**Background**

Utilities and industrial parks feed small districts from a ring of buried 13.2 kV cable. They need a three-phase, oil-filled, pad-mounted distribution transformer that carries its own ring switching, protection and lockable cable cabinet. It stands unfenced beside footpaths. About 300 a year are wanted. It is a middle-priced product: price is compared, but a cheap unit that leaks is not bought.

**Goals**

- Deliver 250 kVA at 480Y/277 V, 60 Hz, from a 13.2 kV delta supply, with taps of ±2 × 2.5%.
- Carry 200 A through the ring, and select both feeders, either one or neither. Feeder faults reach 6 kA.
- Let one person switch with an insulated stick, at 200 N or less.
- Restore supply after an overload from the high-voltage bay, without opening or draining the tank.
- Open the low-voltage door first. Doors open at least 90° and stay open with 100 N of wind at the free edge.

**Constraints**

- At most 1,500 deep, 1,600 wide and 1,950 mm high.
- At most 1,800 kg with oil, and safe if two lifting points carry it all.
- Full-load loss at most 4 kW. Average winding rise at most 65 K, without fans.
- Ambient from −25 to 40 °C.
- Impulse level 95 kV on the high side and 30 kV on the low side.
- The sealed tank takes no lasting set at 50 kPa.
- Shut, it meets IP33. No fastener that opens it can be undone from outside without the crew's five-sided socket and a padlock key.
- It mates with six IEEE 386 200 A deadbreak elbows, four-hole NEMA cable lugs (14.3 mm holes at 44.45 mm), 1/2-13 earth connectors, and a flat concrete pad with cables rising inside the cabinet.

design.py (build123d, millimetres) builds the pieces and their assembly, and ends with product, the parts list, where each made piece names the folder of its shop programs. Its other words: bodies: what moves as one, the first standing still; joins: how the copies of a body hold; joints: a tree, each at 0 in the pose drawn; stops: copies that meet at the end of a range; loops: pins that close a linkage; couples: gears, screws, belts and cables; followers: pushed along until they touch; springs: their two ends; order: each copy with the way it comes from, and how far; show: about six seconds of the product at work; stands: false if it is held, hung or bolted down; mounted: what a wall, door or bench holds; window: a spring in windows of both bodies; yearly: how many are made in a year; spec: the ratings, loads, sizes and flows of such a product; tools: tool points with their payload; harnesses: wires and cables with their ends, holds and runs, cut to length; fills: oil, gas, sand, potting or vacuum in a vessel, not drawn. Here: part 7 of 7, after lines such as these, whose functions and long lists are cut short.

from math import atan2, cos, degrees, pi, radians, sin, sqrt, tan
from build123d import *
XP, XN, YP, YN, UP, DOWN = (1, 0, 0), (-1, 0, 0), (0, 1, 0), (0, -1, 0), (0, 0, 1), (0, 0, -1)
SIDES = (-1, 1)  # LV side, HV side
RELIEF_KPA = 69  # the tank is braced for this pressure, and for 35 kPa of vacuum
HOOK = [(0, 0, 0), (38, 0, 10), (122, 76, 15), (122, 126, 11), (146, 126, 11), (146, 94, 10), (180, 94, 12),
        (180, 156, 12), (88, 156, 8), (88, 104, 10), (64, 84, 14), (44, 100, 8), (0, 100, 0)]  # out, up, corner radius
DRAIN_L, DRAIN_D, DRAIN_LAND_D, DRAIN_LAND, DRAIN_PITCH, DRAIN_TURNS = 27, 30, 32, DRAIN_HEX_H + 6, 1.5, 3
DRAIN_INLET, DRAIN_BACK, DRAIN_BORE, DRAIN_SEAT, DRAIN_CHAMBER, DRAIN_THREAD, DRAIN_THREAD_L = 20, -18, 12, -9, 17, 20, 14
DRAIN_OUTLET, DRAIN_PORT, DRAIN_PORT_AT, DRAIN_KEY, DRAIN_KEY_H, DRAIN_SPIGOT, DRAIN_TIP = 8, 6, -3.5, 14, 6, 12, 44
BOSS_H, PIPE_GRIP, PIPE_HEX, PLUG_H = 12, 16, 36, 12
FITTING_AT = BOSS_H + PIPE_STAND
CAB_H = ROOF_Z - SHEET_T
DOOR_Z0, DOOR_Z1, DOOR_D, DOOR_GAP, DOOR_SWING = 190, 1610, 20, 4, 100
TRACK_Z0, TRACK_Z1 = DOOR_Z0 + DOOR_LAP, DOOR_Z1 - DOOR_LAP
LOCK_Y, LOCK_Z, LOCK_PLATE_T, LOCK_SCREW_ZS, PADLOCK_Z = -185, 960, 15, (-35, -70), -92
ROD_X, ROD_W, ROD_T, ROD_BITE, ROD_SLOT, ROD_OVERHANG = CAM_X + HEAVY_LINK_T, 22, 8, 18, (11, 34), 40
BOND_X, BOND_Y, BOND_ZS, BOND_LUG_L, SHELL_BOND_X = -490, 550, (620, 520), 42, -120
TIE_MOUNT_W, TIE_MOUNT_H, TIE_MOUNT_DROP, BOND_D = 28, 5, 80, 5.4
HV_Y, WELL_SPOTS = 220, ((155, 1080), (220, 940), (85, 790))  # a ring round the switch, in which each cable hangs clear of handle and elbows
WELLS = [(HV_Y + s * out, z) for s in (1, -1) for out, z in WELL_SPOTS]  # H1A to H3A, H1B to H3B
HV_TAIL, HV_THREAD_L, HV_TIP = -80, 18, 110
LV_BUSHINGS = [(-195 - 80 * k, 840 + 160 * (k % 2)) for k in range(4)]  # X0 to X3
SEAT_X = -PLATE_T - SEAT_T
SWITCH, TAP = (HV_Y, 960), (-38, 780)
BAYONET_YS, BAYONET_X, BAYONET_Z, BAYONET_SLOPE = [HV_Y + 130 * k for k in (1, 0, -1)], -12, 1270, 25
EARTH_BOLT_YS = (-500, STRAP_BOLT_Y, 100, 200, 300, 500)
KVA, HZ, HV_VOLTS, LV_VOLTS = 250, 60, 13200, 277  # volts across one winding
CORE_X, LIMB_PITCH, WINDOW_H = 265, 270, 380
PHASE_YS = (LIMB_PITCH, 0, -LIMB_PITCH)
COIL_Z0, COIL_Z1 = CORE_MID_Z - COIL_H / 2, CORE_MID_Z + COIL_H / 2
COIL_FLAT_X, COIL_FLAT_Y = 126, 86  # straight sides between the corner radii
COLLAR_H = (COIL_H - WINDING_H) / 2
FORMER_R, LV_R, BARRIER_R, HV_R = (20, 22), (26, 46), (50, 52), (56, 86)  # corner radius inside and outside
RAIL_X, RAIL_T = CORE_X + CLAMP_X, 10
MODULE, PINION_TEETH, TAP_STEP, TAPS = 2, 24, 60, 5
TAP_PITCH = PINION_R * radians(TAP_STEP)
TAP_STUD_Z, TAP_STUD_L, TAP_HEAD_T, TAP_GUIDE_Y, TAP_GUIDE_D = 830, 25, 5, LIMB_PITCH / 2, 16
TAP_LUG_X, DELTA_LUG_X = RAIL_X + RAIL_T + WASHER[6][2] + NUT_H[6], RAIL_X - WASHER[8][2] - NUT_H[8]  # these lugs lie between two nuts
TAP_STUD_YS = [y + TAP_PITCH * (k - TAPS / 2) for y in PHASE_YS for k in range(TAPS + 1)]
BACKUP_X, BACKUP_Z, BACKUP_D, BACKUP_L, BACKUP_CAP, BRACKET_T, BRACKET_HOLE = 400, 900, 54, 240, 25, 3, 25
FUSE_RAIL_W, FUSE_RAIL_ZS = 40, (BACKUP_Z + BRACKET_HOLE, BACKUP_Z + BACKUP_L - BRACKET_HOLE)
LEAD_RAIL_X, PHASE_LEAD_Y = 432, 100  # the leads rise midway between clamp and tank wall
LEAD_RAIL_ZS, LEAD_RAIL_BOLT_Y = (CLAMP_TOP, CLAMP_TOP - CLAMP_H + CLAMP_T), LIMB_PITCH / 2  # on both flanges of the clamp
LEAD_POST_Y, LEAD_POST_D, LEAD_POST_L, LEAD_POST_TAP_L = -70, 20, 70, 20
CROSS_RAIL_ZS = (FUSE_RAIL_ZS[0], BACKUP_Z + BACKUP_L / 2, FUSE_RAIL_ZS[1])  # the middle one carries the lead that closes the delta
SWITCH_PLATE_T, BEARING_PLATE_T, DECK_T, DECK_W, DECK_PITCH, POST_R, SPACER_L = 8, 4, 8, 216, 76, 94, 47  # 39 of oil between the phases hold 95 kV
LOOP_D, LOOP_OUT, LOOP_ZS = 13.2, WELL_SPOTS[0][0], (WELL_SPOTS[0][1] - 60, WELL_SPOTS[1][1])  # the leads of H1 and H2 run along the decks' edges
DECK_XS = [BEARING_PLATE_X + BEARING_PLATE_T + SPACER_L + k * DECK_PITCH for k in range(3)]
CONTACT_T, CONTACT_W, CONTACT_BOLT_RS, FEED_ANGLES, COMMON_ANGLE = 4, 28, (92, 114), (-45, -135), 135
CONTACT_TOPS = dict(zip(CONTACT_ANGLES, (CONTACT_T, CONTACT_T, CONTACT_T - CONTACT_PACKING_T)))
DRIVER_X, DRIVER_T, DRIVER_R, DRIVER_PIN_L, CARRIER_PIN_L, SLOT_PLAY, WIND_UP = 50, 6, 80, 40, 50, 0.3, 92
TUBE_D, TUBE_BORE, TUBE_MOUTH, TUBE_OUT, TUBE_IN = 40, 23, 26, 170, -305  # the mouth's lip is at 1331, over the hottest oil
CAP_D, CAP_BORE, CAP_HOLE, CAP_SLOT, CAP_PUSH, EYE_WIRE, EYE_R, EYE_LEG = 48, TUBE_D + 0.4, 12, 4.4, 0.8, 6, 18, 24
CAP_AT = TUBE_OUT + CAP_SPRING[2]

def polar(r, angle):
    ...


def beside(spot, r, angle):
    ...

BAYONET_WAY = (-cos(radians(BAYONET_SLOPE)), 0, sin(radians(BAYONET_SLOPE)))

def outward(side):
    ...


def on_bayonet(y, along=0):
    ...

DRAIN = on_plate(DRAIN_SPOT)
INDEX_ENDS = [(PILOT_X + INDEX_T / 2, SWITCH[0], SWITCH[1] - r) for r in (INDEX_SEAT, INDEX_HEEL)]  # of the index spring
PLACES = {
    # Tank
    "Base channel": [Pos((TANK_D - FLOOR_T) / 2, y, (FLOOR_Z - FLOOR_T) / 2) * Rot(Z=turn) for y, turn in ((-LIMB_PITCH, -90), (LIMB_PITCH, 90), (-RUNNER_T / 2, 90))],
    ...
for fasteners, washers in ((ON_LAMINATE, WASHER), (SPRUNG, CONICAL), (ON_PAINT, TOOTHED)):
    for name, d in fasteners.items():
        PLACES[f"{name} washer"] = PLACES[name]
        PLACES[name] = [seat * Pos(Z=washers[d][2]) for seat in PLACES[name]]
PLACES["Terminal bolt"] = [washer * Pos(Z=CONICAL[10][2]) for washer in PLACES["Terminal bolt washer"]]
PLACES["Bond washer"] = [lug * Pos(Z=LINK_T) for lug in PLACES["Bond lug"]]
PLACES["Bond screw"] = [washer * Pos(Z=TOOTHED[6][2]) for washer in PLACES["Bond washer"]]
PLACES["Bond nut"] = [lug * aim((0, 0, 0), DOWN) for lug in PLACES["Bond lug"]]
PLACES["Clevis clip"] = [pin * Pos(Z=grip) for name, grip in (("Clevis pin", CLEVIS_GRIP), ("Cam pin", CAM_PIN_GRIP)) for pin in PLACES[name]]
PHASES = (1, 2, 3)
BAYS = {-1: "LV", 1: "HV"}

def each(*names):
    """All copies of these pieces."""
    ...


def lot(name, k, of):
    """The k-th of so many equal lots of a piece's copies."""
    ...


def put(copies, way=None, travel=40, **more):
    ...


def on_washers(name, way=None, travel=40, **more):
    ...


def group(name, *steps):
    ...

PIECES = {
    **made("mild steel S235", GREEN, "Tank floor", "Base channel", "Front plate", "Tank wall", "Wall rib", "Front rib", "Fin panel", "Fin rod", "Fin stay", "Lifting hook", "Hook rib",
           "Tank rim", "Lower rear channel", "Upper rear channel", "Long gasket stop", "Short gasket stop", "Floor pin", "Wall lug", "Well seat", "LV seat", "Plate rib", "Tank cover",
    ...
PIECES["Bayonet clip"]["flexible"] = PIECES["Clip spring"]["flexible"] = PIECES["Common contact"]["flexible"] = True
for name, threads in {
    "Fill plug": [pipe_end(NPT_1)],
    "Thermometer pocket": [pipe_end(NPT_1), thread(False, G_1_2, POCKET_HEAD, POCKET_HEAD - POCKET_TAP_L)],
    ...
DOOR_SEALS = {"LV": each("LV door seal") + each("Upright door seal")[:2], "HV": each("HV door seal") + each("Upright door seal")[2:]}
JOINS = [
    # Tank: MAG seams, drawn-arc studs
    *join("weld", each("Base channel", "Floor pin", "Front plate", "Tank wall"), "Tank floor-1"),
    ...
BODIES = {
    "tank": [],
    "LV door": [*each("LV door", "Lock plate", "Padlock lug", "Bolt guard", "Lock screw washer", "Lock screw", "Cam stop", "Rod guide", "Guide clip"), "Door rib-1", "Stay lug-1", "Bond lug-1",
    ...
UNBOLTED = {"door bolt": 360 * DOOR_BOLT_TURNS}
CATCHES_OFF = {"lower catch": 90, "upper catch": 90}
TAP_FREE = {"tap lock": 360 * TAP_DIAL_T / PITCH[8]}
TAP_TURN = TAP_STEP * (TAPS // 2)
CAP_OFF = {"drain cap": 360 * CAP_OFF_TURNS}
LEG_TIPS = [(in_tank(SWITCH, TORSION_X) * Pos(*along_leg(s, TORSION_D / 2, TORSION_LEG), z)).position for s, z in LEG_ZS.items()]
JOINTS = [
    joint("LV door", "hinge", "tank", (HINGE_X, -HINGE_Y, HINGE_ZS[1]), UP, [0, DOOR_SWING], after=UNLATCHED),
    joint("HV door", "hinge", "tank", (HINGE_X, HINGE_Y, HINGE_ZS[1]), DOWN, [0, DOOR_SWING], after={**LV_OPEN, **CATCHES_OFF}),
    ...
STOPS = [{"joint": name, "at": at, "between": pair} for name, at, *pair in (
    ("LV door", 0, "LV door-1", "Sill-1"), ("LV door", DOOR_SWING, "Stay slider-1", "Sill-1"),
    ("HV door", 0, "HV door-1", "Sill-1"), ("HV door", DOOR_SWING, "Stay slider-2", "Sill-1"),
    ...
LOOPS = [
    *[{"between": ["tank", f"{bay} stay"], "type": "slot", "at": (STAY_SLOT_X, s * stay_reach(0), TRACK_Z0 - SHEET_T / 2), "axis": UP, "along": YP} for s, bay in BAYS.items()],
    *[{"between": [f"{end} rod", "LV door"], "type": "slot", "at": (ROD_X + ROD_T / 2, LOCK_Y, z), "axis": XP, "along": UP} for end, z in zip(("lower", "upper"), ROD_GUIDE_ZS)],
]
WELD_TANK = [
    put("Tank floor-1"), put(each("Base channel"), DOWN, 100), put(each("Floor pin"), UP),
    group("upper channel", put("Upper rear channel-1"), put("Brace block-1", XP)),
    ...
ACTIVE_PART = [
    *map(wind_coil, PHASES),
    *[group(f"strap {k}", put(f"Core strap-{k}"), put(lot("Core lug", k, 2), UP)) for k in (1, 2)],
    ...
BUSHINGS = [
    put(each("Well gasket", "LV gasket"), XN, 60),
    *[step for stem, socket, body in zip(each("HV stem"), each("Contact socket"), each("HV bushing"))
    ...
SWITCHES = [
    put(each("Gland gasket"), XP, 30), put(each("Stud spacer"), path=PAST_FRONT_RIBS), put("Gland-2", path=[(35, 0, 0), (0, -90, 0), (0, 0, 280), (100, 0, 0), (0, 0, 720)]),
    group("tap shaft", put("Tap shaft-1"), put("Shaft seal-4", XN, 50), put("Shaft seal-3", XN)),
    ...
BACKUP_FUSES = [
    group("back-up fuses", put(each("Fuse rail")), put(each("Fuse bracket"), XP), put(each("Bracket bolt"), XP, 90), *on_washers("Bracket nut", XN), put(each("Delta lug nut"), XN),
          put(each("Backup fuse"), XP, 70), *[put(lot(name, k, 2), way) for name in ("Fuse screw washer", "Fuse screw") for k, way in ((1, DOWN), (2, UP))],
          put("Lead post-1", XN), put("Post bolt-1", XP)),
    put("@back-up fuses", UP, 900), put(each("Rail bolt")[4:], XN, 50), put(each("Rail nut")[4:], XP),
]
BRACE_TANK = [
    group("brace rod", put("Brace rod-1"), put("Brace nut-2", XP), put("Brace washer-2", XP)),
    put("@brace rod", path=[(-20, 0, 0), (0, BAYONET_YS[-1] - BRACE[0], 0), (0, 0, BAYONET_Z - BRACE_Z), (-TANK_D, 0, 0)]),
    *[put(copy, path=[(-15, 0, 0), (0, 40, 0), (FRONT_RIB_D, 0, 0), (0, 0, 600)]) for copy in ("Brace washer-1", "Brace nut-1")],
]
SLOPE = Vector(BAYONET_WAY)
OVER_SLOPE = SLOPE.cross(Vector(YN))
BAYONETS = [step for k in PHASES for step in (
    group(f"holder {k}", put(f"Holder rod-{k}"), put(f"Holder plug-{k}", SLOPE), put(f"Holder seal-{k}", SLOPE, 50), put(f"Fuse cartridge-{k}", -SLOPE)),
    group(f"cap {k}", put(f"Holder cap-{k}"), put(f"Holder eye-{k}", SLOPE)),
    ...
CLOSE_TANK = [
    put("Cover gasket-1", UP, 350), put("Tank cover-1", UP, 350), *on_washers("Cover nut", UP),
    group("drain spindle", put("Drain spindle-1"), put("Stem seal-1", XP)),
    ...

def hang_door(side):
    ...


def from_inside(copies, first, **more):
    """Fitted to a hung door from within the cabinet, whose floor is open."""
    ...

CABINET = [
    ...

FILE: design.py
    group("LV door", put("LV door-1"), put(["Door rib-1", "Stay lug-1", "Bond lug-1", *each("Rod guide")], XP), put(lot("Hinge knuckle", 3, 4), XN), put(lot("Hinge pin", 1, 2), UP, 90),
          put("@lock plate", XN), *on_washers("Lock screw", XP), put("@handle", XN, 70), put("Spindle washer-1", XP), put("Spindle clip-1", YN),
          put("Door bolt-1", XN, 60), put("Bolt clip-1", YN), *[put(seal, XP) for seal in DOOR_SEALS["LV"]]),
    hang_door(-1),
    group("cam", put("Latch cam-1"), put(each("Cam pin"), XN)),
    *[from_inside(copy, (20, 0, 0)) for copy in ("@cam", "Cam washer-1", "Cam screw washer-1", "Cam screw-1")],
    *[from_inside(rod, (3, 0, 30 * way), turn={"at": (ROD_X + ROD_T / 2, LOCK_Y, z), "axis": YP, "angle": 5 * way})
      for rod, z, way in (("Lower latch rod-1", TRACK_Z0, 1), ("Upper latch rod-1", TRACK_Z1, -1))],
    from_inside(lot("Clevis clip", 2, 2) + each("Guide clip"), (0, -30, 0)),
    *[step for k in (1, 2) for step in (group(f"stay {k}", put(f"Stay-{k}"), put(f"Stay slider-{k}", DOWN)), from_inside(f"@stay {k}", (0, 0, 25)))],
    from_inside(each("Clevis pin"), (0, 0, 20)), put(lot("Clevis clip", 1, 2), XN, 14), put(each("Slider clip"), XP),
    *[step for name, lift in (("Bond washer", 20), ("Bond screw", 20), ("Bond nut", -20))
      for step in (from_inside(each(name)[:4], (0, 0, lift)), put(each(name)[4:6], path=[(0, 0, lift), (-120, 0, 0), (0, 0, -CAB_H)]))],
    *[from_inside(mount, way) for mount, way in zip(each("Tie mount"), ((20, 0, 0), (20, 0, 0), (0, 50, 0), (0, -50, 0)))],
]


def ring(copy, d, at, out, row):
    """A ring lug on this stud, or under this nut or screw; the large ones sit to one side in their hole."""
    return {"on": copy, "by": f"ring M{d}", "at": Vector(at) + Vector(out) * (d >= 10), "out": out, "row": row}


def tie(copy, at, along):
    """A lashing of cotton tape."""
    return {"by": "tape", "on": copy, "at": at, "along": along}


def lead(net, size, amps, start, way, end, after="Bayonet nut-3", **manner):
    """One wire as a harness of its own; way lists its free lengths, its ties and the points where the fitter leads it."""
    holds = {f"t{k}": stop for k, stop in enumerate(way) if isinstance(stop, dict)}
    run = {"via": ["a", *(f"t{k}" if isinstance(stop, dict) else stop for k, stop in enumerate(way)), "b"], **manner}
    return {"name": net, "after": after, "ends": {"a": start, "b": end}, "holds": holds, "runs": [run], "wires": [[net, "a.1", "b.1", size, amps]]}


def feeder_lead(k, side):
    """From an HV bushing to its deck of the switch, lashed to the wing of each deck that it passes; feeder A is at +y."""
    well, deck = k + 3 * (side < 0), 3 - k
    (y, z), x0, x1 = WELLS[well - 1], SEAT_X - HV_TAIL, DECK_XS[deck] + DECK_T + CONTACT_T
    spot = beside(SWITCH, CONTACT_BOLT_RS[1], FEED_ANGLES[side < 0])
    front, rear, (upper, lower), middles = x0 + LUG_RISE, x1 + LUG_RISE, LOOP_ZS, [x + DECK_T / 2 for x in DECK_XS]

    def knee(x, out, height):
        return Vector(x, HV_Y + side * (LOOP_OUT + out), height)

    def lashed(n, start, end, share=None):
        share = share or (middles[n] - start.X) / (end.X - start.X)
        return tie(f"Switch deck-{n + 1}", start + (end - start) * share, (end - start).normalized())

    lug = Vector(rear, *spot)
    if k == 1:
        first, middle, last = knee(front, 0, upper), knee(middles[2], 0, upper), knee(rear, 0, lower)
        leaves, way = DOWN, [first, lashed(0, first, middle), lashed(1, first, middle), middle, lashed(2, middle, last, 0.5), last]
    elif k == 2:
        first, last = knee(front, -7, lower), knee(rear, 16, lower)
        leaves, way = outward(-side), [first, lashed(0, first, last), last]
    else:
        first, last = knee(front, 20, z), knee(x1 + 1, 28, spot[1])
        leaves, way = outward(side), [first, last, lashed(0, last, lug, 0.5)]
    return lead(f"H{k}{'AB'[side < 0]}", LOOP_WIRE, 200, ring(f"HV stem-{well}", 10, (x0, y, z), leaves, XP), way,
                ring(f"Terminal nut-{3 * deck + 1 + (side < 0)}", 10, (x1, *spot), Vector(0, last.Y - lug.Y, last.Z - lug.Z).normalized(), XP), "Stud nut-4", dressed=True)


def phase_leads(k):
    """Switch, bayonet, back-up fuse and winding in series; the winding's end goes to the phase before (Dyn1: X1 lags H1 by 30 degrees), and six taps to the rail."""
    y, by, deck, before = PHASE_YS[k - 1], BAYONET_YS[k - 1], 3 - k, (k - 2) % 3
    x, gap = DECK_XS[deck] + DECK_T + CONTACT_TOPS[COMMON_ANGLE], (TAP_STUD_Z + FUSE_RAIL_ZS[0]) / 2
    upper, lower = (ring(f"Clip bolt-{n + 1}", 6, PLACES["Clip bolt washer"][n].position, OVER_SLOPE * -s, SLOPE * s) for n, s in ((2 * k - 2, 1), (2 * k - 1, -1)))
    common = ring(f"Terminal nut-{3 * deck + 3}", 10, (x, *beside(SWITCH, CONTACT_BOLT_RS[1], COMMON_ANGLE)), UP, XP)

    def tail(dy, angle):
        radial = Vector(*polar(1, angle))
        at = Vector(CORE_X + COIL_FLAT_X / 2, y + dy, COIL_Z1 - COLLAR_H - 10) + radial * HV_R[1]
        return {"on": f"HV winding-{k}", "by": "lead", "at": at, "out": (radial + Vector(UP) * 2).normalized()}

    def rise(at):
        upper, lower = (tie(rail, (LEAD_RAIL_X + TIE_OFF, at, z + RAIL_T / 2), UP) for rail, z in zip(each("Lead rail"), LEAD_RAIL_ZS))
        return 87, lower, 96, upper

    def behind(rail, at, z):
        return tie(rail, (RAIL_X + RAIL_T + TIE_OFF, at, z), UP)

    def past_taps(at):
        return *rise(at), 130, behind("Tap rail-1", at, TAP_STUD_Z)

    def cross(rail, at, along):
        return tie(f"Fuse rail-{rail}", (RAIL_X - TIE_OFF, at, CROSS_RAIL_ZS[rail - 1]), along)

    def on_top_rail(at, along):
        return tie("Fuse rail-3", (RAIL_X + RAIL_T / 2, at, FUSE_RAIL_ZS[1] + FUSE_RAIL_W / 2 + TIE_OFF), along)

    knee, top = upper["at"] - OVER_SLOPE * 45, BACKUP_Z + BACKUP_L + BRACKET_T
    on_deck = tie(f"Switch deck-{deck + 1}", (DECK_XS[deck] + DECK_T / 2, HV_Y + 20, SWITCH[1] + DECK_W / 2 + TIE_OFF), YP)
    on_post = tie("Lead post-1", (RAIL_X - LEAD_POST_L + 10, LEAD_POST_Y, FUSE_RAIL_ZS[1] + LEAD_POST_D / 2 + TIE_OFF), YN)
    riser = common["at"] + Vector(0, 0, 45)
    to_bayonet = {1: [riser, on_deck, (on_deck["at"][0], knee.Y, on_deck["at"][2]), (on_deck["at"][0] - 20, knee.Y, riser.Z), (knee.X + 40, knee.Y, riser.Z), knee],
                  2: [riser, knee], 3: [riser, knee]}[k]
    to_fuse = {1: [115, on_top_rail(by, XP), 95], 2: [145, on_top_rail(y + 110, YN), 120], 3: [150, on_post, 120, on_top_rail(y + 110, YN), 120]}[k]
    across = [140, (RAIL_X, y + PHASE_LEAD_Y + 10, gap), cross(1, PHASE_YS[before] - PHASE_LEAD_Y, YP), 95] if k > 1 else [
        105, behind("Fuse rail-1", y + 70, FUSE_RAIL_ZS[0]), 150, (RAIL_X - 10, y + 55, sum(CROSS_RAIL_ZS[:2]) / 2), (RAIL_X - 10, y + 20, CROSS_RAIL_ZS[1] - 10),
        *[stop for n in range(4) for stop in (cross(2, y - 20 - n * TIE_PITCH, YN), TIE_PITCH + 2)]]
    return [
        lead(f"H{k} switched", HV_WIRE, 11, common, to_bayonet, upper, dressed=True),
        lead(f"H{k} fused", HV_WIRE, 11, lower, to_fuse, ring(f"Fuse screw-{k + 3}", 6, (BACKUP_X, y, top), YP, UP)),
        lead(f"H{k} start", HV_WIRE, 6.3, tail(-COIL_FLAT_Y / 2, -35), [*past_taps(y - PHASE_LEAD_Y), 135], ring(f"Fuse screw-{k}", 6, (BACKUP_X, y, BACKUP_Z - BRACKET_T), YN, DOWN)),
        lead(f"H{k} end", HV_WIRE, 6.3, tail(COIL_FLAT_Y / 2, 35), [*past_taps(y + PHASE_LEAD_Y), *across],
             ring(f"Bracket bolt-{before + 1}", 8, (DELTA_LUG_X, PHASE_YS[before], FUSE_RAIL_ZS[0]), YN if k > 1 else YP, XN)),
        *[lead(f"H{k} tap {n + 1}", TAP_WIRE, 6.3, tail(0.65 * (stud - y), 0), [*rise(stud), 115],
               ring(f"Tap stud-{TAP_STUD_YS.index(stud) + 1}", 6, (TAP_LUG_X, stud, TAP_STUD_Z), DOWN, XP), "Tap lug nut-1")
          for n, stud in enumerate(TAP_STUD_YS[(k - 1) * (TAPS + 1):k * (TAPS + 1)])],
    ]


def door_bond(k, side):
    """It hangs in a loop between two ties, which keep the door's swing off the lugs."""
    door, wall = (PLACES["Bond screw"][n].position for n in (k - 1, k + 1))
    first, second = ({"tie": f"Tie mount-{n + 1}", "at": (PLACES["Tie mount"][n] * Pos(Z=TIE_MOUNT_H + BOND_D / 2)).position, "along": way} for n, way in ((k - 1, DOWN), (k + 1, UP)))
    return lead(f"{BAYS[side]} door bond", "6 mm2 green-yellow flex", 0, ring(f"Bond screw-{k}", 6, door, XP, UP), [130, first, 400, (BOND_X, side * BOND_Y, second["at"].Z - 80), second, 130],
                ring(f"Bond screw-{k + 2}", 6, wall, outward(-side), UP), "Tie mount-4", cover="clear sleeve")

def shell_bond(k, side):
    """From a side panel to the nearest bolt of the earth bar."""
    n = min(range(len(EARTH_BOLT_YS)), key=lambda n: -side * EARTH_BOLT_YS[n])
    wall, bar = PLACES["Bond screw"][k + 3].position, PLACES["Earth bolt washer"][n].position
    return lead(f"{BAYS[side]} side bond", "16 mm2 green-yellow flex", 0, ring(f"Bond screw-{k + 4}", 6, wall, outward(-side), UP), [120],
                ring(f"Earth bolt-{n + 1}", 8, bar, outward(side), XN), "Bond screw-5", cover="clear sleeve")


def core_bond():
    """From the clamp that carries the core's earth shim to a lug on the tank wall."""
    clamp, wall = PLACES["Core bond screw"][0].position, PLACES["Bond screw"][6].position
    return lead("core bond", "16 mm2 green-yellow PTFE", 0, ring("Core bond screw-1", 6, clamp, XN, UP), [85], ring("Bond screw-7", 6, wall, YN, UP), "Bond nut-7")


LOOP_WIRE, HV_WIRE, TAP_WIRE = (f"{section} mm2 brown PTFE" for section in (95, 6, 4))  # PTFE-insulated flexible leads, cooled by the oil
LUG_RISE = 7.5  # of a loop lead's middle over its terminal
TIE_OFF, TIE_PITCH = 2.5, 140  # of a tied lead's middle from its support; between the ties of a long run

# Supplies: feeders A and B, 13.2 kV, 200 A through the loop and 10.9 A to the windings. Output: 480Y/277 V, 301 A, by the copper links.
# Nothing else takes current: the gauges and the relief valve are mechanical. A copper strap earths the neutral, and a wire the core, each side panel and each door.
HARNESSES = [
    *[feeder_lead(k, side) for side in SIDES for k in PHASES],
    *[wire for k in PHASES for wire in phase_leads(k)],
    *[bond(k, side) for bond in (door_bond, shell_bond) for k, side in enumerate(SIDES, 1)],
    core_bond(),
]

SLING_SEAT = (PLACES["Lifting hook"][0] * Pos((HOOK[3][0] + HOOK[4][0]) / 2, HOOK[3][1])).position

product = {
    "name": "Three-phase pad-mounted transformer, 250 kVA",
    "yearly": 300,
    "pieces": PIECES,
    "bodies": BODIES,
    "joins": JOINS,
    "joints": JOINTS,
    "stops": STOPS,
    "loops": LOOPS,
    "couples": [{"follows": "tap slider", "drive": "tap changer", "ratio": TAP_PITCH / TAP_STEP, "between": ["Tap slider-1", "Tap pinion-1"]}],
    "followers": [{"joint": "index bolt", "between": ["Index bolt-1", "Switch driver-1", "Index ring-1"], "toward": -1},
                  {"joint": "detent", "between": ["Detent ball-1", "Tap dial-1"], "toward": -1}],
    "springs": [
        {"copy": "Index spring-1", "from": ["switch", INDEX_ENDS[0]], "to": ["index bolt", INDEX_ENDS[1]]},
        {"copy": "Torsion spring-1", "from": ["switch handle", LEG_TIPS[0]], "to": ["switch", LEG_TIPS[1]], "window": True},
        *[{"copy": f"Cap wave washer-{k}", "from": [f"fuse {k}", on_bayonet(y, TUBE_OUT).position], "to": [f"fuse cap {k}", on_bayonet(y, CAP_AT).position]}
          for k, y in zip(PHASES, BAYONET_YS)],
    ],
    "harnesses": HARNESSES,
    "order": WELD_TANK + ACTIVE_PART + BUSHINGS + SWITCHES + BACKUP_FUSES + BRACE_TANK + BAYONETS + CLOSE_TANK + CABINET,
    "show": [
        {"move": UNBOLTED, "seconds": 0.4},
        {"move": {"handle": 90}, "seconds": 0.5},
        {"move": {"LV door": DOOR_SWING}, "seconds": 1.2},
        {"move": CATCHES_OFF, "seconds": 0.3},
        {"move": {"HV door": DOOR_SWING}, "seconds": 1.2},
        *[step for notch in (90, 180) for step in ({"move": {"switch handle": WIND_UP}, "seconds": 0.35}, {"move": {"switch": notch, "switch handle": 0}, "seconds": 0.15})],
        {"move": {**TAP_FREE, "HV relief": 5}, "seconds": 0.3},
        {"move": {"tap changer": TAP_TURN, "HV relief": 0}, "seconds": 0.6},
        {"move": {f"fuse cap {k}.slide": -CAP_PUSH for k in PHASES}, "seconds": 0.1},
        {"move": {f"fuse cap {k}.turn": 90 for k in PHASES}, "seconds": 0.4},
        {"move": {f"fuse {k}": 300 for k in PHASES}, "seconds": 1},
    ],
    "stands": False,
    "mounted": each("Tank floor", "Sill", "Side panel"),  # the pad's cleats lie on the tank's foot, and its anchors pass through sill and side panels
    "fills": [{"in": "Tank floor-1", "of": "mineral oil", "litres": 442}],
    "spec": {
        "volts": HV_VOLTS, "amps": 10.9, "hz": HZ, "ka": 7.5, "bil_kv": 95, "watts_lost": 3450, "cooling": "ONAN", "ip": 33,
        "grams": 1530000,
        "mates": [["Well seat-2", "bushing well", (SEAT_X, *WELLS[1]), XN], ["LV seat-2", "bushing 5/8", (SEAT_X, *LV_BUSHINGS[1]), XN],
                  ["HV bushing-2", "cone A"], ["Spade-2", "NEMA pad 4"]],
        "loads": [{"in": "Tank wall-1", "bar": RELIEF_KPA / 100}, {"on": "Lifting hook-1", "newtons": 8800, "way": UP, "at": SLING_SEAT}],  # two hooks may bear it all
        "flows": [{"of": "mineral oil", "bar": 0.8, "in": (DRAIN * Pos(DRAIN_INLET / 2 - 3, 0, BOSS_H - PIPE_GRIP + 2)).position, "out": (DRAIN * Pos(Z=FITTING_AT + DRAIN_TIP - 2)).position,
                   "open": {**CAP_OFF, "drain": 360 * DRAIN_TURNS}, "shut": {**CAP_OFF, "drain": 0}, "bore": 6}],
        "swap": {"pull": BAYONET_WAY, "grip": "Holder eye-1", "release": "fuse cap 1.turn", "live": False, "tools": True},
    },
}
